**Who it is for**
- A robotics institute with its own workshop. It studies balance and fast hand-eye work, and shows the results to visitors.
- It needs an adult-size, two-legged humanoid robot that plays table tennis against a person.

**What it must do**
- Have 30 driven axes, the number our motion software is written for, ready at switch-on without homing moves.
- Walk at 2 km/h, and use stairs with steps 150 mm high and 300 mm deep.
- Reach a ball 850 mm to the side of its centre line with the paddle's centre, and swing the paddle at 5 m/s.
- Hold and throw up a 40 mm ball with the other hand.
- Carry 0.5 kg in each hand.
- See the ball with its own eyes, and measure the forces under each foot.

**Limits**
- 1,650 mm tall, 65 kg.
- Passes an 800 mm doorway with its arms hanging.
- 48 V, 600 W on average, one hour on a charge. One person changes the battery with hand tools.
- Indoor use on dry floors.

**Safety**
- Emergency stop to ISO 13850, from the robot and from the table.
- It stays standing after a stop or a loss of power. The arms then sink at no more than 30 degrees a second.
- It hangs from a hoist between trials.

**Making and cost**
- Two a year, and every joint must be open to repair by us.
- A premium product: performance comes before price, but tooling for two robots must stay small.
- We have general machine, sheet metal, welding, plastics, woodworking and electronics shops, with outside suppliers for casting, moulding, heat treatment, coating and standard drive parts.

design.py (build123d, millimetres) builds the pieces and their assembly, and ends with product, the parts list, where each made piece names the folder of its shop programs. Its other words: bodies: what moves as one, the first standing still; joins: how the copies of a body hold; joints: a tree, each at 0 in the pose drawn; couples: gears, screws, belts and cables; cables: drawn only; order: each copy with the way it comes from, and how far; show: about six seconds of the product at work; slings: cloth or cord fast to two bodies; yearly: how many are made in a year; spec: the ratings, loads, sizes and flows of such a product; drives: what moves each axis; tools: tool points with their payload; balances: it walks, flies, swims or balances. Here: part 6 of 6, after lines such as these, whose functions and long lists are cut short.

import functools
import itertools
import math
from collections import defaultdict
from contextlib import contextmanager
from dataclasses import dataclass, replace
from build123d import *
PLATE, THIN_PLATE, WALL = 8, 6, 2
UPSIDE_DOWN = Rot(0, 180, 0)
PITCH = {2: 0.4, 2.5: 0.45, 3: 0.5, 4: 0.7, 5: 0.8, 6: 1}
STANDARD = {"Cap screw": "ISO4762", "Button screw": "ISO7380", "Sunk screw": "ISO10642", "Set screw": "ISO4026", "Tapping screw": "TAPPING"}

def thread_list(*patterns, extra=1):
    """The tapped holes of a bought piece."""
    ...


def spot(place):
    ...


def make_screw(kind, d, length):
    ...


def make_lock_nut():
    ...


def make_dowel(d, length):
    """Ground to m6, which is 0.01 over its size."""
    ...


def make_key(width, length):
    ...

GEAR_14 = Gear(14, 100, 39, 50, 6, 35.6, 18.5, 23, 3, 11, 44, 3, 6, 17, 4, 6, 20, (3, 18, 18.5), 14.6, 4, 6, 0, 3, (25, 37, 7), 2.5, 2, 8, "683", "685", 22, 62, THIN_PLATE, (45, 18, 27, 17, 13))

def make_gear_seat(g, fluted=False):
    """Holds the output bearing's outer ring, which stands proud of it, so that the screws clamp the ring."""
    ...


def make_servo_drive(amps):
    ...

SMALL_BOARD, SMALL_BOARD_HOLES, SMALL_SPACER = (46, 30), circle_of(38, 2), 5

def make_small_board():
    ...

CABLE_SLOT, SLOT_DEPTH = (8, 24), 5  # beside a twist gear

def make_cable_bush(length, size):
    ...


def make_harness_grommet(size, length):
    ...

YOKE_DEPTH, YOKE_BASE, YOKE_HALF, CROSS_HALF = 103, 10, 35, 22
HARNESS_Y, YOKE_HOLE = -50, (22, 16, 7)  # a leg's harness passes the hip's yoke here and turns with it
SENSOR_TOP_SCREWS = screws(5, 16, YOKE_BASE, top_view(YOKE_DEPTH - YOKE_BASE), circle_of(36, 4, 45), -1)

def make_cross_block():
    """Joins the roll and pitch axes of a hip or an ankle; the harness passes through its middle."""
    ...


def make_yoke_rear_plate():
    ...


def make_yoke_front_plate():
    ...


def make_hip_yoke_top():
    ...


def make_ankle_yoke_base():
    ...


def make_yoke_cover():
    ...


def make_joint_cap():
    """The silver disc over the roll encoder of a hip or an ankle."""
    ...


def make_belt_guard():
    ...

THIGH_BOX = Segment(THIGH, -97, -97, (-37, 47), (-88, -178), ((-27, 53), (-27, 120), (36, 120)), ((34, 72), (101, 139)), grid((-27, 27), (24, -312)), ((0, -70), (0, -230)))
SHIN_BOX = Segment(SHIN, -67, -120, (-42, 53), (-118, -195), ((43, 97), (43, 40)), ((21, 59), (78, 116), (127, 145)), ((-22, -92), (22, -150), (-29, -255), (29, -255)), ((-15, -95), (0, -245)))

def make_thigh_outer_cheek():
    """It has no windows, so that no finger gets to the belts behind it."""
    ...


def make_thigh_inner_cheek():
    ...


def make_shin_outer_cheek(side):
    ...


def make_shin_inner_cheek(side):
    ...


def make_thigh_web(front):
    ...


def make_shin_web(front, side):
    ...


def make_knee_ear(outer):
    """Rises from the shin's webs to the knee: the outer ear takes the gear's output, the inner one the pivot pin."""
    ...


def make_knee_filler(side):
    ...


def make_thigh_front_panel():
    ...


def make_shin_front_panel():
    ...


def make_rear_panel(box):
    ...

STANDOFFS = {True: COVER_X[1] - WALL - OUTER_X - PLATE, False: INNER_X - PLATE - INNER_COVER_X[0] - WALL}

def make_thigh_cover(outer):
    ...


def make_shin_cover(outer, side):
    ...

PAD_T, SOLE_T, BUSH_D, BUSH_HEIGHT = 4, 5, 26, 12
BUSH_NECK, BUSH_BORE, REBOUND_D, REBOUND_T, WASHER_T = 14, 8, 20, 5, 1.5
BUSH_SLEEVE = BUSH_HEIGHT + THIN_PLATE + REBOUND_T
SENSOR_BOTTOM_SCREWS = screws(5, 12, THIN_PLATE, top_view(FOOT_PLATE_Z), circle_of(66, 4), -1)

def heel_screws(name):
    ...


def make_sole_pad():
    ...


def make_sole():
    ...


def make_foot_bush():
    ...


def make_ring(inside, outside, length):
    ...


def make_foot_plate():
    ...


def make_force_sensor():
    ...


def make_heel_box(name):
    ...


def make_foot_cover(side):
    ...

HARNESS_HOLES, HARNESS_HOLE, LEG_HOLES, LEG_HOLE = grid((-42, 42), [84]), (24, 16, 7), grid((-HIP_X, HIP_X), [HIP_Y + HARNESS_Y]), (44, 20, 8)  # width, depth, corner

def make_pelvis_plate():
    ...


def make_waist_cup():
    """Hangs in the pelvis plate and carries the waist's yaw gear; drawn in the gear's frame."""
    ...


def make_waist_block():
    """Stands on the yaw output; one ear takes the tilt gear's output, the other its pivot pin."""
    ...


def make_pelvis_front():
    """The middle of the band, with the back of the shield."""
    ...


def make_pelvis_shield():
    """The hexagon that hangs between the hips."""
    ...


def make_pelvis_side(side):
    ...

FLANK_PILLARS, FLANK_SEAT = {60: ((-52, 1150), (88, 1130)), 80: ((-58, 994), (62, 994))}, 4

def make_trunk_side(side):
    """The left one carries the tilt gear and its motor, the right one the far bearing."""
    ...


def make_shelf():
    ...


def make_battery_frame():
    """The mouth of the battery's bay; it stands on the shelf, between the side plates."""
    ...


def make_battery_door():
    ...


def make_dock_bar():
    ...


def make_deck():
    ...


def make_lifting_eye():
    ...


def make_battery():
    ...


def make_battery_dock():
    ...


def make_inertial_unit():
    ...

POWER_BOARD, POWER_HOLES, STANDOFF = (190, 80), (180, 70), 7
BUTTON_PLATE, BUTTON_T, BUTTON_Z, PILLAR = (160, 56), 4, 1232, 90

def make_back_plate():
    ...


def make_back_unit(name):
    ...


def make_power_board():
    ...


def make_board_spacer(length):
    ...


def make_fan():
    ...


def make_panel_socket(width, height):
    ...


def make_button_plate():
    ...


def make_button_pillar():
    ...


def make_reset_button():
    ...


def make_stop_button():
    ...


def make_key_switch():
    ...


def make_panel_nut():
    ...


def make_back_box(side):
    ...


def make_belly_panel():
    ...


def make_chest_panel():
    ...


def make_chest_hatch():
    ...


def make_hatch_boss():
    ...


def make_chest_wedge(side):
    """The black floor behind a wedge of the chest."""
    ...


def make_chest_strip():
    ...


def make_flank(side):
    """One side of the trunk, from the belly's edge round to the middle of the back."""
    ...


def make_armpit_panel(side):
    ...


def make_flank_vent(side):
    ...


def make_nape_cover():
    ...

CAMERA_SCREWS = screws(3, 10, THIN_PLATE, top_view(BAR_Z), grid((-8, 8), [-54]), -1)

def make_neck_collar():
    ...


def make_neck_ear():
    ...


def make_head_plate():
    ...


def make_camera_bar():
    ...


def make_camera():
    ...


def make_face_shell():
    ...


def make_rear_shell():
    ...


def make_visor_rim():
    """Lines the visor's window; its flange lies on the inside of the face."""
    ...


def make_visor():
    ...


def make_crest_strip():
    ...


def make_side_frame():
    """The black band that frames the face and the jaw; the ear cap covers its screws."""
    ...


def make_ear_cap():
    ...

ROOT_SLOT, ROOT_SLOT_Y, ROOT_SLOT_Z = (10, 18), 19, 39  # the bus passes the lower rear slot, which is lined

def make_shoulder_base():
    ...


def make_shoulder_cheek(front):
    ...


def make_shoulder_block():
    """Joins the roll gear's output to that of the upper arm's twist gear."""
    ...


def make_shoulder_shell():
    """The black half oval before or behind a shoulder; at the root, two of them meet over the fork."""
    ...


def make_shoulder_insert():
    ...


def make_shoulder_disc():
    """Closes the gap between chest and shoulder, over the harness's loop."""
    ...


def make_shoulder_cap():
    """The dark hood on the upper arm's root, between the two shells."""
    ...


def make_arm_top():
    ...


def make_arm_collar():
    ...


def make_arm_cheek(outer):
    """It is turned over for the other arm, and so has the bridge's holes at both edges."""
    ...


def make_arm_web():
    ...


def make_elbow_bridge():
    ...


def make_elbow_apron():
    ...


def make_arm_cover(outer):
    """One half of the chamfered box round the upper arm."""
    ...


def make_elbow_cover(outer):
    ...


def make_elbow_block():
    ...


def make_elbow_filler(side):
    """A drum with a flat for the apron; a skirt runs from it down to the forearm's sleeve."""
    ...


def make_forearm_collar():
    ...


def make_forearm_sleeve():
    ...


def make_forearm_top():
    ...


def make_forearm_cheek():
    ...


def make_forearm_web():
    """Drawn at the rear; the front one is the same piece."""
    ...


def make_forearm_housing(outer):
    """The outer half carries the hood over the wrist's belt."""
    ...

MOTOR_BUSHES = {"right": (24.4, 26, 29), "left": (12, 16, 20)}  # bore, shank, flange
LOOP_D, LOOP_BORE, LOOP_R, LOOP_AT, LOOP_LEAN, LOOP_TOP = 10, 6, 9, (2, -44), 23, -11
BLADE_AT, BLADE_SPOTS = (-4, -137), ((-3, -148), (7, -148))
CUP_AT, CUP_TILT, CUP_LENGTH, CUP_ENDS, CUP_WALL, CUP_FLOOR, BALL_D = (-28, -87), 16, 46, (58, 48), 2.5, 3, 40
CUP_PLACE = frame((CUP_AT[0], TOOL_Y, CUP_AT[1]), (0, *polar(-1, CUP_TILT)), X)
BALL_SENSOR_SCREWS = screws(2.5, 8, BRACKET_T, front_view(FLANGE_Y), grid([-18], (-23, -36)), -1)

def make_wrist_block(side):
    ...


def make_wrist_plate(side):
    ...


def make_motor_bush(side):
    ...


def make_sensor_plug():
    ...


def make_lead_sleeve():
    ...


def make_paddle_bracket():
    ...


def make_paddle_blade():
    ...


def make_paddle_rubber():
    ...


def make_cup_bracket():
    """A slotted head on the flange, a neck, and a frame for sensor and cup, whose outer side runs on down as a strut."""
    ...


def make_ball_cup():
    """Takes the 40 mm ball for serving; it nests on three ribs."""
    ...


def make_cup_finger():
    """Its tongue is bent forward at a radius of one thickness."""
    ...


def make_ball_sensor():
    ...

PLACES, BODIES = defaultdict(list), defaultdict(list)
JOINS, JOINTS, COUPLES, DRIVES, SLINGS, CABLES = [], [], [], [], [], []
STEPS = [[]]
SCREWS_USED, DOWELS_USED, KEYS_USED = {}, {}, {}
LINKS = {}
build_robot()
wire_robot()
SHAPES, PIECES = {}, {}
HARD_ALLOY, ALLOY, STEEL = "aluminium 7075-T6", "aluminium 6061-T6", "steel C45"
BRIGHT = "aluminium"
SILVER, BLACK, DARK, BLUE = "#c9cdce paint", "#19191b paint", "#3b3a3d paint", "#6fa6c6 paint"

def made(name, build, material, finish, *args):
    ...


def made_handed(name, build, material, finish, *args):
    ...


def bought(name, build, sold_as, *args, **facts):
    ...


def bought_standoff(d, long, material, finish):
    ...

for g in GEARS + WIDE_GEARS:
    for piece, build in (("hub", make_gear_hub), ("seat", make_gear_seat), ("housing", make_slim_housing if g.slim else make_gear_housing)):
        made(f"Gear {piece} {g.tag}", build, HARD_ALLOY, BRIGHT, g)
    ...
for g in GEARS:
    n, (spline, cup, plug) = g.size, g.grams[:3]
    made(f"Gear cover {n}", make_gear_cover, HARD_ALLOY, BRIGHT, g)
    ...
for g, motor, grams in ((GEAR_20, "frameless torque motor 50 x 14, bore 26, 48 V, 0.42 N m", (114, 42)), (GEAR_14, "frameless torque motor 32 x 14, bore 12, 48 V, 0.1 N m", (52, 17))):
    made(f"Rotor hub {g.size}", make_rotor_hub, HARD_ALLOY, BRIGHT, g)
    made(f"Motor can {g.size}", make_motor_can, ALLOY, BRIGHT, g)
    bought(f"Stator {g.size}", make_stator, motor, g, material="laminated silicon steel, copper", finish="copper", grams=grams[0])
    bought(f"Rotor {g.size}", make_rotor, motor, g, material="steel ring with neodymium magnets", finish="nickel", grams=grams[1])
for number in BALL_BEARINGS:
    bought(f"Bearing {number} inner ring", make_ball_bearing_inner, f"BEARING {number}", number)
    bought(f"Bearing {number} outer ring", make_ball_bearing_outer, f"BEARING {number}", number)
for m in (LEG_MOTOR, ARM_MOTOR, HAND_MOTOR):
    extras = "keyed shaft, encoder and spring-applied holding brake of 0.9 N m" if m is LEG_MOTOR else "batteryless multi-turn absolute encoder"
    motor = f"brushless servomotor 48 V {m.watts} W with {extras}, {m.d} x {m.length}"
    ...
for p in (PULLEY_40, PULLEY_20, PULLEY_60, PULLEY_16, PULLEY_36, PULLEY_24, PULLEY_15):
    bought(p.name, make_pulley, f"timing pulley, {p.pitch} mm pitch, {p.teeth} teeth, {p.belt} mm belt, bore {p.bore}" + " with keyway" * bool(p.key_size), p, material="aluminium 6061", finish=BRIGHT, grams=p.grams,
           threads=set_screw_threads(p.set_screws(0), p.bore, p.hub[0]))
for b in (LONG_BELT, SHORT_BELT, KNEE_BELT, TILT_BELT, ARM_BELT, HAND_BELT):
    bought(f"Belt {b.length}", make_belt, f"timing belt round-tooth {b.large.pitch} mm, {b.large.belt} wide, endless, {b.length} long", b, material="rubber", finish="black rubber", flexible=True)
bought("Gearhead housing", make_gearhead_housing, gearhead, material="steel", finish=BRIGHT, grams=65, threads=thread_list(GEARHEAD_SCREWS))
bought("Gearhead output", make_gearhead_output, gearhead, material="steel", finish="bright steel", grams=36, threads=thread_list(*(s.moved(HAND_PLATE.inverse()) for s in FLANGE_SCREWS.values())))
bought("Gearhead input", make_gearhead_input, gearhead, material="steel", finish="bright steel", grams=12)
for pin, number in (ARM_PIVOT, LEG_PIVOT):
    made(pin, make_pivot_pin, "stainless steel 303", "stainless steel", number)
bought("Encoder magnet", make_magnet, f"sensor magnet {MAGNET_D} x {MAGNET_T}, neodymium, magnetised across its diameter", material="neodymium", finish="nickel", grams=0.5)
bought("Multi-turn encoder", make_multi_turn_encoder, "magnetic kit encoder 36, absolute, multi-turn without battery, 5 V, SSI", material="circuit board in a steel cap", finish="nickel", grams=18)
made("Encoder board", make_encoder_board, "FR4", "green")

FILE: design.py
for amps, plugs, grams in ((20, 20, 55), (6, 10, 20)):
    bought(f"Servo drive {amps} A", make_servo_drive, f"servo drive module 48 V {amps} A, bus plugs for {plugs} A, CAN bus, safe torque off, brake output, fused sensor supply", amps,
           material="circuit board on aluminium", finish="#1f6b3a plastic", grams=grams)

# Legs
made("Cross block", make_cross_block, HARD_ALLOY, DARK)
made("Yoke rear plate", make_yoke_rear_plate, HARD_ALLOY, BRIGHT)
made("Yoke front plate", make_yoke_front_plate, HARD_ALLOY, BLACK)
made("Hip yoke top", make_hip_yoke_top, HARD_ALLOY, BLACK)
made("Ankle yoke base", make_ankle_yoke_base, HARD_ALLOY, BLACK)
made("Yoke cover", make_yoke_cover, "resin", "#242326 paint")
made("Joint cap", make_joint_cap, ALLOY, SILVER)
made("Belt guard", make_belt_guard, "resin", BLACK)
made("Thigh outer cheek", make_thigh_outer_cheek, HARD_ALLOY, BRIGHT)
made("Thigh inner cheek", make_thigh_inner_cheek, HARD_ALLOY, BRIGHT)
made_handed("Shin outer cheek", make_shin_outer_cheek, HARD_ALLOY, BRIGHT)
made_handed("Shin inner cheek", make_shin_inner_cheek, HARD_ALLOY, BRIGHT)
for where, front in (("front", True), ("rear", False)):
    made(f"Thigh {where} web", make_thigh_web, HARD_ALLOY, BRIGHT, front)
    made_handed(f"Shin {where} web", make_shin_web, HARD_ALLOY, BRIGHT, front)
    made(f"Shoulder {where} cheek", make_shoulder_cheek, HARD_ALLOY, BRIGHT, front)
made_handed("Knee filler", make_knee_filler, "resin", BLACK)
made("Thigh front panel", make_thigh_front_panel, "ABS", SILVER)
made("Shin front panel", make_shin_front_panel, "ABS", SILVER)
made("Thigh rear panel", make_rear_panel, "ABS", SILVER, THIGH_BOX)
made("Shin rear panel", make_rear_panel, "ABS", SILVER, SHIN_BOX)
for where, outer in (("outer", True), ("inner", False)):
    made(f"Thigh {where} cover", make_thigh_cover, "ABS", SILVER, outer)
    made_handed(f"Shin {where} cover", make_shin_cover, "ABS", SILVER, outer)
    bought_standoff(3, STANDOFFS[outer], "brass", "nickel")
made("Sole pad", make_sole_pad, "rubber", "black rubber")
made("Sole", make_sole, HARD_ALLOY, BRIGHT)
made("Foot plate", make_foot_plate, HARD_ALLOY, BRIGHT)
made_handed("Foot cover", make_foot_cover, "ABS", BLACK)
bought("Foot bush", make_foot_bush, f"rubber vibration mount with collar {BUSH_D} x {BUSH_HEIGHT}, bore {BUSH_BORE}, 60 Shore", material="rubber", finish="black rubber", grams=8)
bought("Rebound ring", make_ring, f"rubber rebound washer {BUSH_BORE} x {REBOUND_D} x {REBOUND_T}, 60 Shore", BUSH_BORE, REBOUND_D, REBOUND_T, material="rubber", finish="black rubber", grams=1.6)

bought("Bush sleeve", make_ring, f"spacer sleeve 5.3 x {BUSH_BORE} x {BUSH_SLEEVE}", 5.3, BUSH_BORE, BUSH_SLEEVE, material="steel", finish="zinc", grams=5)
bought("Bush washer", make_ring, f"penny washer 5.3 x {REBOUND_D} x {WASHER_T}", 5.3, REBOUND_D, WASHER_T, material="steel", finish="zinc", grams=3.4)
bought("Force sensor", make_force_sensor, "six-axis force and torque sensor 80 x 15, 2000 N, 230 N m", material="aluminium", finish=BRIGHT, grams=150,
       threads=thread_list(SENSOR_TOP_SCREWS.moved(UPSIDE_DOWN), SENSOR_BOTTOM_SCREWS))
for box, sold_as, grams in (("Force amplifier", "six-channel strain gauge amplifier 18 to 60 V, CAN bus", 90), ("Foot inertial unit", "accelerometer and rate gyro module 18 to 60 V, CAN bus", 50)):
    bought(box, make_heel_box, sold_as, box, material="aluminium case", finish=BRIGHT, grams=grams, threads=thread_list(heel_screws(box)))

# Pelvis and trunk
made("Pelvis plate", make_pelvis_plate, HARD_ALLOY, BRIGHT)
for grommet, size, long, grams in (("Harness grommet", HARNESS_HOLE, PLATE, 0.4), ("Leg harness grommet", LEG_HOLE, PLATE, 0.5), ("Yoke grommet", YOKE_HOLE, YOKE_BASE, 0.4)):
    bought(grommet, make_harness_grommet, f"edge grommet strip for a {long} mm plate, cut to length", size, long, material="PA6", finish="black plastic", grams=grams)
made("Waist cup", make_waist_cup, HARD_ALLOY, BRIGHT)
made("Waist block", make_waist_block, HARD_ALLOY, BRIGHT)
made("Pelvis front", make_pelvis_front, "ABS", BLACK)
made("Pelvis shield", make_pelvis_shield, "ABS", BLACK)
made_handed("Pelvis side", make_pelvis_side, "ABS", BLACK)
made_handed("Trunk side", make_trunk_side, HARD_ALLOY, BRIGHT)
made("Shelf", make_shelf, ALLOY, BRIGHT)
made("Battery frame", make_battery_frame, ALLOY, BRIGHT)
made("Battery door", make_battery_door, ALLOY, BRIGHT)
made("Dock bar", make_dock_bar, ALLOY, BRIGHT)
made("Deck", make_deck, HARD_ALLOY, BRIGHT)
made("Back plate", make_back_plate, ALLOY, BLACK)
made("Button plate", make_button_plate, ALLOY, BLACK)
made_handed("Back box", make_back_box, "ABS", BLACK)
made("Belly panel", make_belly_panel, "ABS", SILVER)
made("Chest panel", make_chest_panel, "ABS", SILVER)
made("Chest hatch", make_chest_hatch, "ABS", SILVER)
made("Hatch boss", make_hatch_boss, "ABS", "#2a292c paint")
made_handed("Chest wedge", make_chest_wedge, "ABS", "black plastic")
made("Chest strip", make_chest_strip, "acrylic", "#58b0e8 plastic")
made_handed("Flank", make_flank, "ABS", SILVER)
for long in FLANK_PILLARS:
    bought_standoff(5, long, "steel", "zinc")
made_handed("Flank vent", make_flank_vent, "resin", "#262628 plastic")
made_handed("Armpit panel", make_armpit_panel, "resin", SILVER)
made("Nape cover", make_nape_cover, "ABS", SILVER)
made("Power board", make_power_board, "FR4", "green")
bought("Lifting eye", make_lifting_eye, "eye bolt M6 x 8, 24 ring, 75 kg, stainless A2", material="stainless steel", finish="stainless steel", grams=17,
       threads=[{"male": True, "d": 6, "pitch": 1, "from": [0, 0, 0], "to": [0, 0, -8]}])
bought("Battery", make_battery, "lithium polymer battery pack 48 V 13 Ah in a hard case, with protection board, thermistor and a blind-mate plug; its outlets are fused at 80 A, 5 A and, for charging, 10 A",
       material="cells in an ABS case", finish="#2b4f8e plastic", grams=3900)
bought("Battery dock", make_battery_dock, "blind-mate drawer connector 60 V, two contacts of 120 A and four of 15 A", material="PBT, copper", finish="black plastic", grams=60)
bought("Inertial unit", make_inertial_unit, "inertial unit with gyroscope, accelerometer and magnetometer, 12 V", material="aluminium case", finish="#d9731a paint", grams=55)
for unit, sold_as, grams in (("Motion computer", "embedded real-time computer 12 V 25 W, six CAN ports with a looped-through safety pair", 650),
                             ("Vision computer", "embedded computer 12 V 45 W, two camera ports, wireless link", 700),
                             ("Contactor", "DC contactor 48 V 100 A, coil 12 V, with precharge resistor and mirror contact", 190),
                             ("Logic converter", "DC converter 48 V to 12 V 150 W, with fused outputs and remote on-off", 160),
                             ("Safety relay", "safety relay 12 V, two channels, monitored reset, instant and delayed contacts", 130),
                             ("Stop receiver", "radio emergency stop receiver 12 V, two channels, sold with its hand transmitter", 50),
                             ("Brake chopper", "shunt regulator 57 V 60 A with its resistor, 2 kJ a stop", 220)):
    bought(unit, make_back_unit, sold_as, unit, material="aluminium case", finish=DARK, grams=grams)
for spacer, long in (("Board spacer", STANDOFF), ("Short board spacer", SMALL_SPACER)):
    bought(spacer, make_board_spacer, f"spacer sleeve 3.2 x 6 x {long}", long, material="aluminium", finish=BRIGHT, grams=round(0.055 * long, 1))
bought("Fan", make_fan, "axial fan 60 x 60 x 15, 12 V 2 W", material="PBT", finish="black plastic", grams=32)
bought("Charge socket", make_panel_socket, "keyed panel socket, two poles, 60 V 15 A, touch-proof", 18, 9, material="zinc, PBT", finish="nickel", grams=35)
bought("Network socket", make_panel_socket, "panel coupler RJ45, shielded", 14, 11, material="zinc, PBT", finish="nickel", grams=30)
bought("Button pillar", make_button_pillar, f"hexagon pillar M4 x {PILLAR}, female at both ends, 7 across flats", material="aluminium", finish=BRIGHT, grams=10,
       threads=[{"male": False, "d": 4, "pitch": PITCH[4], "from": [0, 0, z0], "to": [0, 0, z1]} for z0, z1 in ((0, 10), (PILLAR, PILLAR - 10))])
stop = "latching mushroom button with two break contacts, M22 neck, 24 V 3 A, for the emergency stop"
neck_thread = [{"male": True, "d": 22, "pitch": 1, "from": [0, 0, 0], "to": [0, 0, -40]}]
bought("Stop button", make_stop_button, stop, material="PA6", finish="#c0281e plastic", grams=48, threads=neck_thread)
bought("Reset button", make_reset_button, "flush push button, one make contact, M22 neck, 24 V 3 A", material="PA6", finish="#2b5fb0 plastic", grams=30, threads=neck_thread)
bought("Key switch", make_key_switch, "key switch, two positions, one make contact, M22 neck, 60 V 1 A", material="PA6", finish="black plastic", grams=45, threads=neck_thread)
bought("Panel nut", make_panel_nut, "panel nut M22 x 1", material="PA6", finish="black plastic", grams=2, threads=[{"male": False, "d": 22, "pitch": 1, "from": [0, 0, -BUTTON_T], "to": [0, 0, -BUTTON_T - 6]}])

# Neck and head
made("Neck collar", make_neck_collar, ALLOY, BRIGHT)
made("Neck ear", make_neck_ear, HARD_ALLOY, BRIGHT)
made("Head plate", make_head_plate, HARD_ALLOY, BRIGHT)
made("Camera bar", make_camera_bar, ALLOY, BLACK)
bought("Camera", make_camera, "colour camera 640 x 480, 200 frames a second, with lens", material="aluminium case", finish="black paint", grams=70, threads=thread_list(CAMERA_SCREWS))
made("Face shell", make_face_shell, "ABS", SILVER)
made("Rear shell", make_rear_shell, "ABS", SILVER)
made("Side frame", make_side_frame, "ABS", BLACK)
made("Ear cap", make_ear_cap, "resin", BLUE)
made("Visor rim", make_visor_rim, "ABS", BLACK)
made("Visor", make_visor, "PC", "#14121a plastic")
made("Crest strip", make_crest_strip, "resin", "#58b0e8 plastic")

# Arms
made("Shorting relay board", make_small_board, "FR4", "green")
made("Arm fuse board", make_small_board, "FR4", "green")
made("Shoulder base", make_shoulder_base, HARD_ALLOY, BRIGHT)
made("Shoulder block", make_shoulder_block, HARD_ALLOY, BRIGHT)
made("Shoulder shell", make_shoulder_shell, "ABS", BLACK)
made("Shoulder insert", make_shoulder_insert, "ABS", SILVER)
made("Shoulder disc", make_shoulder_disc, "resin", SILVER)
made("Shoulder cap", make_shoulder_cap, "resin", DARK)
made("Arm top", make_arm_top, HARD_ALLOY, BRIGHT)
made("Arm collar", make_arm_collar, ALLOY, BRIGHT)
for limb, length, size in (("Arm", THIN_PLATE, CABLE_SLOT), ("Neck", PLATE, CABLE_SLOT), ("Shoulder", PLATE, ROOT_SLOT)):
    bought(f"{limb} cable bush", make_cable_bush, f"edge grommet strip for a {length} mm plate, cut to line a slot", length, size, material="PA6", finish="black plastic", grams=0.2)
made("Arm web", make_arm_web, HARD_ALLOY, BRIGHT)
made("Elbow bridge", make_elbow_bridge, HARD_ALLOY, BLACK)
for where, outer in (("outer", True), ("inner", False)):
    made(f"Knee {where} ear", make_knee_ear, HARD_ALLOY, BRIGHT, outer)
    made(f"Arm {where} cheek", make_arm_cheek, HARD_ALLOY, BRIGHT, outer)
    made(f"Arm {where} cover", make_arm_cover, "ABS", SILVER, outer)
    made(f"Elbow {where} cover", make_elbow_cover, "resin", SILVER, outer)
    made(f"Forearm {where} housing", make_forearm_housing, "ABS", SILVER, outer)
made("Elbow block", make_elbow_block, HARD_ALLOY, BLACK)
made_handed("Elbow filler", make_elbow_filler, "resin", BLACK)
made("Elbow apron", make_elbow_apron, "rubber", "#0c0c0d rubber")
made("Forearm collar", make_forearm_collar, ALLOY, BRIGHT)
made("Forearm sleeve", make_forearm_sleeve, ALLOY, BLACK)
made("Forearm top", make_forearm_top, HARD_ALLOY, BRIGHT)
made("Forearm cheek", make_forearm_cheek, HARD_ALLOY, BRIGHT)
made("Forearm web", make_forearm_web, HARD_ALLOY, BRIGHT)
made("Wrist gear seat", make_gear_seat, HARD_ALLOY, BRIGHT, GEAR_14, True)
made_handed("Wrist block", make_wrist_block, HARD_ALLOY, BRIGHT)
for side, (inside, shank, _) in MOTOR_BUSHES.items():
    made(f"Wrist plate {side}", make_wrist_plate, ALLOY, "#928e8c paint", side)
    bought(f"Motor bush {shank}", make_motor_bush, f"nylon panel bush for a hole of {shank}, bore {inside}", side, material="PA6", finish="white plastic", grams=0.6)
bought("Lead sleeve", make_lead_sleeve, f"silicone sleeving {LOOP_BORE} x {LOOP_D}, cut to length", material="silicone", finish="#64808a rubber", grams=6)
bought("Sensor plug", make_sensor_plug, "keyed in-line connector, three poles, 3 A", material="PA6", finish="#a3222c plastic", grams=1)
made("Paddle bracket", make_paddle_bracket, HARD_ALLOY, BRIGHT)
made("Paddle blade", make_paddle_blade, "plywood", "maple")
made("Paddle rubber", make_paddle_rubber, "rubber", "black rubber")
made("Cup bracket", make_cup_bracket, HARD_ALLOY, BRIGHT)
made("Ball cup", make_ball_cup, "resin", "clear")
made("Cup finger", make_cup_finger, "aluminium 5052-H32", BRIGHT)
bought("Ball sensor", make_ball_sensor, "reflex light sensor 5 V", material="ABS", finish="#8fb58a plastic", grams=12, threads=thread_list(BALL_SENSOR_SCREWS))
for name, s in SCREWS_USED.items():
    bought(name, make_screw, f"{STANDARD[s.kind]} {name.split()[-1]}", s.kind, s.d, s.length)
for name, k in KEYS_USED.items():
    bought(name, make_key, f"parallel key DIN6885 A {k.width} x {k.width} x {k.length}, steel C45", k.width, k.length, material=STEEL, finish="bright steel", grams=round(0.0074 * k.width ** 2 * k.length, 1))
bought("Lock nut M4", make_lock_nut, "ISO10511 M4")
for name, s in DOWELS_USED.items():
    bought(name, make_dowel, f"hardened dowel pin {s.d} m6 x {s.length}, steel, ISO 8734", s.d, s.length, material="hardened steel", finish="ground steel", grams=round(0.0062 * s.d ** 2 * s.length, 1))


def copies(name):
    shape = SHAPES[name]()
    return [place * shape for place in PLACES[name]]


def parents_first(joints, body="pelvis"):
    return [j for joint in joints if joint["on"] == body for j in (joint, *parents_first(joints, joint["moves"]))]


def leg(side, yaw, roll, hip, knee):
    """A leg's six angles, with its sole level."""
    return {f"{side} {axis}": angle for axis, angle in (("hip yaw", yaw), ("hip roll", roll), ("hip pitch", hip), ("knee", knee), ("ankle pitch", knee - hip), ("ankle roll", -roll))}


def arm(side, *angles):
    return {f"{side} {axis}": angle for axis, angle in zip(("shoulder pitch", "shoulder roll", "upper arm twist", "elbow", "forearm twist", "wrist pitch", "wrist roll"), angles)}


def look(waist_yaw, waist_tilt, neck_yaw, neck_pitch):
    return {"waist yaw": waist_yaw, "waist tilt": waist_tilt, "neck yaw": neck_yaw, "neck pitch": neck_pitch}


SHOW = [
    {"move": {**leg("left", 6, 5, 24, 48), **leg("right", 6, 5, 24, 48), **look(0, 8, 15, 20), **arm("left", 20, 8, -10, 75, 0, -10, -10), **arm("right", 15, 18, 10, 80, 40, 0, -10)}, "seconds": 1},
    {"move": {**look(-38, 2, 38, -20), **arm("left", 60, 12, -20, 45, 20, -25, -20), **arm("right", -15, 40, 45, 90, 85, -25, 0)}, "seconds": 0.9},
    {"move": {**look(38, 6, -38, 8), **arm("left", 5, 20, 10, 60, -20, -10, 0), **arm("right", 75, 22, -25, 65, 70, 25, -25)}, "seconds": 0.8},
    {"move": {**leg("left", 16, 10, 60, 90), **leg("right", 4, 2, 24, 48), **look(0, 6, 0, 10), **arm("left", -10, 18, 0, 60, 0, -10, 0), **arm("right", 35, 15, 0, 85, 40, 0, -10)}, "seconds": 0.9},
    {"move": {**leg("left", 4, 2, 24, 48), **leg("right", 16, 10, 60, 90), **arm("left", 35, 10, 0, 70, 0, -10, 0), **arm("right", 0, 24, 15, 85, 60, -15, 0)}, "seconds": 0.9},
    {"move": {**leg("left", 8, 5, 70, 120), **leg("right", 8, 5, 70, 120), **look(0, 18, 0, -15), **arm("left", 55, 16, 0, 60, 0, -10, 0), **arm("right", 60, 20, -10, 50, 70, 15, -15)}, "seconds": 0.9},
    {"move": {**leg("left", 0, 0, 0, 0), **leg("right", 0, 0, 0, 0), **look(0, 0, 0, 0), **arm("left", *[0] * 7), **arm("right", *[0] * 7)}, "seconds": 1.1},
]


if __name__ == "__main__":
    assembly = Compound(children=[
        *copies("Gear hub 25"),  # Gear hub 25
        *copies("Gear seat 25"),  # Gear seat 25
        *copies("Gear housing 25"),  # Gear housing 25
        *copies("Output shim 25"),  # Output shim 25
        *copies("Output bearing 25 outer ring"),  # Output bearing 25 outer ring
        *copies("Output bearing 25 inner ring"),  # Output bearing 25 inner ring
        *copies("Gear hub 20"),  # Gear hub 20
        *copies("Gear seat 20"),  # Gear seat 20
        *copies("Gear housing 20"),  # Gear housing 20
        *copies("Output shim 20"),  # Output shim 20
        *copies("Output bearing 20 outer ring"),  # Output bearing 20 outer ring
        *copies("Output bearing 20 inner ring"),  # Output bearing 20 inner ring
        *copies("Gear hub 14"),  # Gear hub 14
        *copies("Gear seat 14"),  # Gear seat 14
        *copies("Gear housing 14"),  # Gear housing 14
        *copies("Output shim 14"),  # Output shim 14
        *copies("Output bearing 14 outer ring"),  # Output bearing 14 outer ring
        *copies("Output bearing 14 inner ring"),  # Output bearing 14 inner ring
        *copies("Gear hub 20 wide"),  # Gear hub 20 wide
        *copies("Gear seat 20 wide"),  # Gear seat 20 wide
        *copies("Gear housing 20 wide"),  # Gear housing 20 wide
        *copies("Gear hub 14 wide"),  # Gear hub 14 wide
        *copies("Gear seat 14 wide"),  # Gear seat 14 wide
        *copies("Gear housing 14 wide"),  # Gear housing 14 wide
        *copies("Gear cover 25"),  # Gear cover 25
        *copies("Input shaft 25"),  # Input shaft 25
        *copies("Circular spline 25"),  # Circular spline 25
        *copies("Flexspline 25"),  # Flexspline 25
        *copies("Wave generator 25"),  # Wave generator 25
        *copies("Gear cover 20"),  # Gear cover 20
        *copies("Input shaft 20"),  # Input shaft 20
        *copies("Circular spline 20"),  # Circular spline 20
        *copies("Flexspline 20"),  # Flexspline 20
        *copies("Wave generator 20"),  # Wave generator 20
        *copies("Gear cover 14"),  # Gear cover 14
        *copies("Input shaft 14"),  # Input shaft 14
        *copies("Circular spline 14"),  # Circular spline 14
        *copies("Flexspline 14"),  # Flexspline 14
        *copies("Wave generator 14"),  # Wave generator 14
        *copies("Rotor hub 20"),  # Rotor hub 20
        *copies("Motor can 20"),  # Motor can 20
        *copies("Stator 20"),  # Stator 20
        *copies("Rotor 20"),  # Rotor 20
        *copies("Rotor hub 14"),  # Rotor hub 14
        *copies("Motor can 14"),  # Motor can 14
        *copies("Stator 14"),  # Stator 14
        *copies("Rotor 14"),  # Rotor 14
        *copies("Bearing 683 inner ring"),  # Bearing 683 inner ring
        *copies("Bearing 683 outer ring"),  # Bearing 683 outer ring
        *copies("Bearing 685 inner ring"),  # Bearing 685 inner ring
        *copies("Bearing 685 outer ring"),  # Bearing 685 outer ring
        *copies("Bearing 688 inner ring"),  # Bearing 688 inner ring
        *copies("Bearing 688 outer ring"),  # Bearing 688 outer ring
        *copies("Bearing 6800 inner ring"),  # Bearing 6800 inner ring
        *copies("Bearing 6800 outer ring"),  # Bearing 6800 outer ring
        *copies("Bearing 6901 inner ring"),  # Bearing 6901 inner ring
        *copies("Bearing 6901 outer ring"),  # Bearing 6901 outer ring
        *copies("Bearing 6903 inner ring"),  # Bearing 6903 inner ring
        *copies("Bearing 6903 outer ring"),  # Bearing 6903 outer ring
        *copies("Servomotor 420 W case"),  # Servomotor 420 W case
        *copies("Servomotor 420 W rotor"),  # Servomotor 420 W rotor
        *copies("Servomotor 90 W case"),  # Servomotor 90 W case
        *copies("Servomotor 90 W rotor"),  # Servomotor 90 W rotor
        *copies("Servomotor 30 W case"),  # Servomotor 30 W case
        *copies("Servomotor 30 W rotor"),  # Servomotor 30 W rotor
        *copies("Servomotor 30 W socket"),  # Servomotor 30 W socket
        *copies("Pulley 40 teeth"),  # Pulley 40 teeth
        *copies("Pulley 20 teeth"),  # Pulley 20 teeth
        *copies("Pulley 60 teeth"),  # Pulley 60 teeth
        *copies("Pulley 16 teeth"),  # Pulley 16 teeth
        *copies("Pulley 36 teeth"),  # Pulley 36 teeth
        *copies("Pulley 24 teeth"),  # Pulley 24 teeth
        *copies("Pulley 15 teeth"),  # Pulley 15 teeth
        *copies("Belt 321"),  # Belt 321
        *copies("Belt 234"),  # Belt 234
        *copies("Belt 315"),  # Belt 315
        *copies("Belt 345"),  # Belt 345
        *copies("Belt 230"),  # Belt 230
        *copies("Belt 126"),  # Belt 126
        *copies("Gearhead housing"),  # Gearhead housing
        *copies("Gearhead output"),  # Gearhead output
        *copies("Gearhead input"),  # Gearhead input
        *copies("Pivot pin"),  # Pivot pin
        *copies("Large pivot pin"),  # Large pivot pin
        *copies("Encoder magnet"),  # Encoder magnet
        *copies("Multi-turn encoder"),  # Multi-turn encoder
        *copies("Encoder board"),  # Encoder board
        *copies("Servo drive 20 A"),  # Servo drive 20 A
        *copies("Servo drive 6 A"),  # Servo drive 6 A
        *copies("Cross block"),  # Cross block
        *copies("Yoke rear plate"),  # Yoke rear plate
        *copies("Yoke front plate"),  # Yoke front plate
        *copies("Hip yoke top"),  # Hip yoke top
        *copies("Ankle yoke base"),  # Ankle yoke base
        *copies("Yoke cover"),  # Yoke cover
        *copies("Joint cap"),  # Joint cap
        *copies("Belt guard"),  # Belt guard
        *copies("Thigh outer cheek"),  # Thigh outer cheek
        *copies("Thigh inner cheek"),  # Thigh inner cheek
        *copies("Shin outer cheek left"),  # Shin outer cheek left
        *copies("Shin outer cheek right"),  # Shin outer cheek right
        *copies("Shin inner cheek left"),  # Shin inner cheek left
        *copies("Shin inner cheek right"),  # Shin inner cheek right
        *copies("Thigh front web"),  # Thigh front web
        *copies("Shin front web left"),  # Shin front web left
        *copies("Shin front web right"),  # Shin front web right
        *copies("Shoulder front cheek"),  # Shoulder front cheek
        *copies("Thigh rear web"),  # Thigh rear web
        *copies("Shin rear web left"),  # Shin rear web left
        *copies("Shin rear web right"),  # Shin rear web right
        *copies("Shoulder rear cheek"),  # Shoulder rear cheek
        *copies("Knee filler left"),  # Knee filler left
        *copies("Knee filler right"),  # Knee filler right
        *copies("Thigh front panel"),  # Thigh front panel
        *copies("Shin front panel"),  # Shin front panel
        *copies("Thigh rear panel"),  # Thigh rear panel
        *copies("Shin rear panel"),  # Shin rear panel
        *copies("Thigh outer cover"),  # Thigh outer cover
        *copies("Shin outer cover left"),  # Shin outer cover left
        *copies("Shin outer cover right"),  # Shin outer cover right
        *copies("Standoff 30"),  # Standoff 30
        *copies("Thigh inner cover"),  # Thigh inner cover
        *copies("Shin inner cover left"),  # Shin inner cover left
        *copies("Shin inner cover right"),  # Shin inner cover right
        *copies("Standoff 5"),  # Standoff 5
        *copies("Sole pad"),  # Sole pad
        *copies("Sole"),  # Sole
        *copies("Foot plate"),  # Foot plate
        *copies("Foot cover left"),  # Foot cover left
        *copies("Foot cover right"),  # Foot cover right
        *copies("Foot bush"),  # Foot bush
        *copies("Rebound ring"),  # Rebound ring
        *copies("Bush sleeve"),  # Bush sleeve
        *copies("Bush washer"),  # Bush washer
        *copies("Force sensor"),  # Force sensor
        *copies("Force amplifier"),  # Force amplifier
        *copies("Foot inertial unit"),  # Foot inertial unit
        *copies("Pelvis plate"),  # Pelvis plate
        *copies("Harness grommet"),  # Harness grommet
        *copies("Leg harness grommet"),  # Leg harness grommet
        *copies("Yoke grommet"),  # Yoke grommet
        *copies("Waist cup"),  # Waist cup
        *copies("Waist block"),  # Waist block
        *copies("Pelvis front"),  # Pelvis front
        *copies("Pelvis shield"),  # Pelvis shield
        *copies("Pelvis side left"),  # Pelvis side left
        *copies("Pelvis side right"),  # Pelvis side right
        *copies("Trunk side left"),  # Trunk side left
        *copies("Trunk side right"),  # Trunk side right
        *copies("Shelf"),  # Shelf
        *copies("Battery frame"),  # Battery frame
        *copies("Battery door"),  # Battery door
        *copies("Dock bar"),  # Dock bar
        *copies("Deck"),  # Deck
        *copies("Back plate"),  # Back plate
        *copies("Button plate"),  # Button plate
        *copies("Back box left"),  # Back box left
        *copies("Back box right"),  # Back box right
        *copies("Belly panel"),  # Belly panel
        *copies("Chest panel"),  # Chest panel
        *copies("Chest hatch"),  # Chest hatch
        *copies("Hatch boss"),  # Hatch boss
        *copies("Chest wedge left"),  # Chest wedge left
        *copies("Chest wedge right"),  # Chest wedge right
        *copies("Chest strip"),  # Chest strip
        *copies("Flank left"),  # Flank left
        *copies("Flank right"),  # Flank right
        *copies("Standoff 60"),  # Standoff 60
        *copies("Standoff 80"),  # Standoff 80
        *copies("Flank vent left"),  # Flank vent left
        *copies("Flank vent right"),  # Flank vent right
        *copies("Armpit panel left"),  # Armpit panel left
        *copies("Armpit panel right"),  # Armpit panel right
        *copies("Nape cover"),  # Nape cover
        *copies("Power board"),  # Power board
        *copies("Lifting eye"),  # Lifting eye
        *copies("Battery"),  # Battery
        *copies("Battery dock"),  # Battery dock
        *copies("Inertial unit"),  # Inertial unit
        *copies("Motion computer"),  # Motion computer
        *copies("Vision computer"),  # Vision computer
        *copies("Contactor"),  # Contactor
        *copies("Logic converter"),  # Logic converter
        *copies("Safety relay"),  # Safety relay
        *copies("Stop receiver"),  # Stop receiver
        *copies("Brake chopper"),  # Brake chopper
        *copies("Board spacer"),  # Board spacer
        *copies("Short board spacer"),  # Short board spacer
        *copies("Fan"),  # Fan
        *copies("Charge socket"),  # Charge socket
        *copies("Network socket"),  # Network socket
        *copies("Button pillar"),  # Button pillar
        *copies("Stop button"),  # Stop button
        *copies("Reset button"),  # Reset button
        *copies("Key switch"),  # Key switch
        *copies("Panel nut"),  # Panel nut
        *copies("Neck collar"),  # Neck collar
        *copies("Neck ear"),  # Neck ear
        *copies("Head plate"),  # Head plate
        *copies("Camera bar"),  # Camera bar
        *copies("Camera"),  # Camera
        *copies("Face shell"),  # Face shell
        *copies("Rear shell"),  # Rear shell
        *copies("Side frame"),  # Side frame
        *copies("Ear cap"),  # Ear cap
        *copies("Visor rim"),  # Visor rim
        *copies("Visor"),  # Visor
        *copies("Crest strip"),  # Crest strip
        *copies("Shorting relay board"),  # Shorting relay board
        *copies("Arm fuse board"),  # Arm fuse board
        *copies("Shoulder base"),  # Shoulder base
        *copies("Shoulder block"),  # Shoulder block
        *copies("Shoulder shell"),  # Shoulder shell
        *copies("Shoulder insert"),  # Shoulder insert
        *copies("Shoulder disc"),  # Shoulder disc
        *copies("Shoulder cap"),  # Shoulder cap
        *copies("Arm top"),  # Arm top
        *copies("Arm collar"),  # Arm collar
        *copies("Arm cable bush"),  # Arm cable bush
        *copies("Neck cable bush"),  # Neck cable bush
        *copies("Shoulder cable bush"),  # Shoulder cable bush
        *copies("Arm web"),  # Arm web
        *copies("Elbow bridge"),  # Elbow bridge
        *copies("Knee outer ear"),  # Knee outer ear
        *copies("Arm outer cheek"),  # Arm outer cheek
        *copies("Arm outer cover"),  # Arm outer cover
        *copies("Elbow outer cover"),  # Elbow outer cover
        *copies("Forearm outer housing"),  # Forearm outer housing
        *copies("Knee inner ear"),  # Knee inner ear
        *copies("Arm inner cheek"),  # Arm inner cheek
        *copies("Arm inner cover"),  # Arm inner cover
        *copies("Elbow inner cover"),  # Elbow inner cover
        *copies("Forearm inner housing"),  # Forearm inner housing
        *copies("Elbow block"),  # Elbow block
        *copies("Elbow filler left"),  # Elbow filler left
        *copies("Elbow filler right"),  # Elbow filler right
        *copies("Elbow apron"),  # Elbow apron
        *copies("Forearm collar"),  # Forearm collar
        *copies("Forearm sleeve"),  # Forearm sleeve
        *copies("Forearm top"),  # Forearm top
        *copies("Forearm cheek"),  # Forearm cheek
        *copies("Forearm web"),  # Forearm web
        *copies("Wrist gear seat"),  # Wrist gear seat
        *copies("Wrist block left"),  # Wrist block left
        *copies("Wrist block right"),  # Wrist block right
        *copies("Wrist plate right"),  # Wrist plate right
        *copies("Motor bush 26"),  # Motor bush 26
        *copies("Wrist plate left"),  # Wrist plate left
        *copies("Motor bush 16"),  # Motor bush 16
        *copies("Lead sleeve"),  # Lead sleeve
        *copies("Sensor plug"),  # Sensor plug
        *copies("Paddle bracket"),  # Paddle bracket
        *copies("Paddle blade"),  # Paddle blade
        *copies("Paddle rubber"),  # Paddle rubber
        *copies("Cup bracket"),  # Cup bracket
        *copies("Ball cup"),  # Ball cup
        *copies("Cup finger"),  # Cup finger
        *copies("Ball sensor"),  # Ball sensor
        *copies("Cap screw M3x20"),  # Cap screw M3x20
        *copies("Cap screw M6x30"),  # Cap screw M6x30
        *copies("Set screw M4x5"),  # Set screw M4x5
        *copies("Sunk screw M4x45"),  # Sunk screw M4x45
        *copies("Cap screw M4x55"),  # Cap screw M4x55
        *copies("Cap screw M3x12"),  # Cap screw M3x12
        *copies("Set screw M5x6"),  # Set screw M5x6
        *copies("Set screw M3x4"),  # Set screw M3x4
        *copies("Cap screw M5x12"),  # Cap screw M5x12
        *copies("Cap screw M5x30"),  # Cap screw M5x30
        *copies("Cap screw M5x16"),  # Cap screw M5x16
        *copies("Cap screw M5x20"),  # Cap screw M5x20
        *copies("Cap screw M2x5"),  # Cap screw M2x5
        *copies("Button screw M5x20"),  # Button screw M5x20
        *copies("Button screw M3x10"),  # Button screw M3x10
        *copies("Cap screw M3x8"),  # Cap screw M3x8
        *copies("Tapping screw 2.9x13"),  # Tapping screw 2.9x13
        *copies("Cap screw M4x12"),  # Cap screw M4x12
        *copies("Cap screw M4x16"),  # Cap screw M4x16
        *copies("Button screw M3x8"),  # Button screw M3x8
        *copies("Button screw M3x5"),  # Button screw M3x5
        *copies("Sunk screw M3x16"),  # Sunk screw M3x16
        *copies("Cap screw M4x30"),  # Cap screw M4x30
        *copies("Cap screw M3x30"),  # Cap screw M3x30
        *copies("Tapping screw 2.9x9.5"),  # Tapping screw 2.9x9.5
        *copies("Cap screw M4x25"),  # Cap screw M4x25
        *copies("Sunk screw M3x40"),  # Sunk screw M3x40
        *copies("Cap screw M3x55"),  # Cap screw M3x55
        *copies("Cap screw M3x16"),  # Cap screw M3x16
        *copies("Cap screw M4x20"),  # Cap screw M4x20
        *copies("Sunk screw M3x35"),  # Sunk screw M3x35
        *copies("Cap screw M2.5x10"),  # Cap screw M2.5x10
        *copies("Button screw M3x4"),  # Button screw M3x4
        *copies("Cap screw M3x45"),  # Cap screw M3x45
        *copies("Cap screw M2.5x8"),  # Cap screw M2.5x8
        *copies("Cap screw M2x8"),  # Cap screw M2x8
        *copies("Button screw M2.5x8"),  # Button screw M2.5x8
        *copies("Cap screw M3x40"),  # Cap screw M3x40
        *copies("Cap screw M3x10"),  # Cap screw M3x10
        *copies("Button screw M3x16"),  # Button screw M3x16
        *copies("Button screw M3x14"),  # Button screw M3x14
        *copies("Cap screw M3x6"),  # Cap screw M3x6
        *copies("Cap screw M2x12"),  # Cap screw M2x12
        *copies("Cap screw M3x25"),  # Cap screw M3x25
        *copies("Button screw M4x45"),  # Button screw M4x45
        *copies("Button screw M4x10"),  # Button screw M4x10
        *copies("Button screw M4x25"),  # Button screw M4x25
        *copies("Button screw M3x12"),  # Button screw M3x12
        *copies("Cap screw M4x10"),  # Cap screw M4x10
        *copies("Key 4x4x10"),  # Key 4x4x10
        *copies("Key 3x3x16"),  # Key 3x3x16
        *copies("Key 2x2x10"),  # Key 2x2x10
        *copies("Key 3x3x10"),  # Key 3x3x10
        *copies("Lock nut M4"),  # Lock nut M4
        *copies("Dowel 4x24"),  # Dowel 4x24
        *copies("Dowel 6x20"),  # Dowel 6x20
        *copies("Dowel 4x12"),  # Dowel 4x12
        *copies("Dowel 3x28"),  # Dowel 3x28
        *copies("Dowel 3x24"),  # Dowel 3x24
        *copies("Dowel 8x30"),  # Dowel 8x30
        *copies("Dowel 3x18"),  # Dowel 3x18
        *copies("Dowel 3x10"),  # Dowel 3x10
    ])

product = {
    "name": "Adult-size table tennis biped, 30 axes",
    "yearly": 2,
    "pieces": PIECES,
    "bodies": {"pelvis": BODIES["pelvis"], **BODIES},
    "joins": JOINS,
    "joints": parents_first(JOINTS),
    "couples": COUPLES,
    "slings": SLINGS,
    "drives": DRIVES,
    # 48 V rail: battery of 13 Ah > its 80 A outlet in the dock (120 A) > contactor with precharge (100 A) > screw terminals of the power board (160 A), all on 10 square mm.
    #   The controller keeps the sum of the drives under 75 A. The board has fifteen branches, each with its own fuse and an XT30 plug (15 A, 30 A briefly):
    #   - each of the eleven 420 W motors' drives, 15 A on its own feed of 1.5 square mm: 8.75 A at its rating, 20 A for the 0.3 s of a push-off. No leg's drive passes current on.
    #   - the pelvis, 15 A on 2.5 square mm: the three yaw drives take 10.5 A at their rating.
    #   - each arm, 15 A on 1.5 square mm through the 20 A plugs of the two shoulder drives: 13.5 A with all seven motors at their rating. Behind them the arm's fuse board
    #     takes the 1.5 square mm on an XT30 plug, and gives 7.5 A to the bus of 0.75 square mm and the 10 A plugs of the five small drives, which take 6.5 A.
    #   - the neck, 3 A on 0.75 square mm: 2.2 A.
    #   The chopper has its own terminals and cores of 10 square mm; it holds the rail under 57 V when the battery is full or cut off. The charge socket has its own lead to the pack's 10 A inlet.
    # 12 V rail: the pack's 5 A outlet > converter of 150 W > the safety relay with its radio receiver and both computers, and from these the fans, cameras and inertial unit.
    # On and off: the key switch is on the converter's remote input. Without 12 V the contactor drops out and the brakes close.
    # Stop: the mushroom button, with a two-core lead for each of its two channels, and the radio stop > safety relay. Its instant contact has the motion computer bring the robot to a stand on both feet.
    #   A second later its delayed contacts open the contactor and the drives' safe torque off, whose pair is looped through the control leads and the buses.
    #   It starts again only by the reset button, and only if the contactor's mirror contact shows that it has opened.
    # Brakes: the eleven servomotors of hip roll and pitch, knees, ankles and waist tilt have spring-applied brakes, each on its drive's brake output; they hold the robot
    #   upright without power. The yaw axes carry no weight. The motors of shoulder pitch and roll, upper arm twist and elbow each have a relay board, whose lead is
    #   crimped to their phases in the drive's plug, and whose coil is on the drive's brake output. When the rail or safe torque off drops, its break contacts join the phases
    #   through 0.68 ohm each: 42 N m s/rad at a shoulder, so that a level arm with its payload sinks at 27 degrees a second, less the gears' friction. The gears' friction holds forearms, wrists and head.
    # Motors: each has its own servo drive on its link or a link near by, 20 A for legs, waist and shoulder pitch and roll, 6 A for the rest. A servomotor's cable holds
    #   its phases and the lines of its encoder and brake; each other encoder has a thin lead to the same drive, which gives it 5 V.
    # Angles: the 15 axes with a pivot pin have an absolute encoder at their output, the other 15 a multi-turn one on their motor, so that none needs homing.
    # Control: one CAN line from the motion computer to the first drive of each limb, of the waist and of the neck, and on in the control leads and the buses. The foot's inertial unit and force amplifier are on the
    #   fused sensor supply of the ankle's roll drive, the ball sensor on an input of the left wrist's. The controller keeps each limb clear of the others.
    "cables": CABLES,
    "order": STEPS[0],
    "balances": True,
    "tools": [{"on": "Paddle blade-1", "at": spot(LINKS["right hand"].point((BLADE_AT[0], -30, BLADE_AT[1]))), "payload_kg": 0.5},
              {"on": "Ball cup-1", "at": spot(LINKS["left hand"].at(CUP_PLACE).point((0, 0, CUP_LENGTH / 2))), "payload_kg": 0.5}],
    "show": SHOW,
    "spec": {"grams": 65000, "size": [None, None, 1650], "volts": 48, "watts": 600, "run_hours": 1},
}
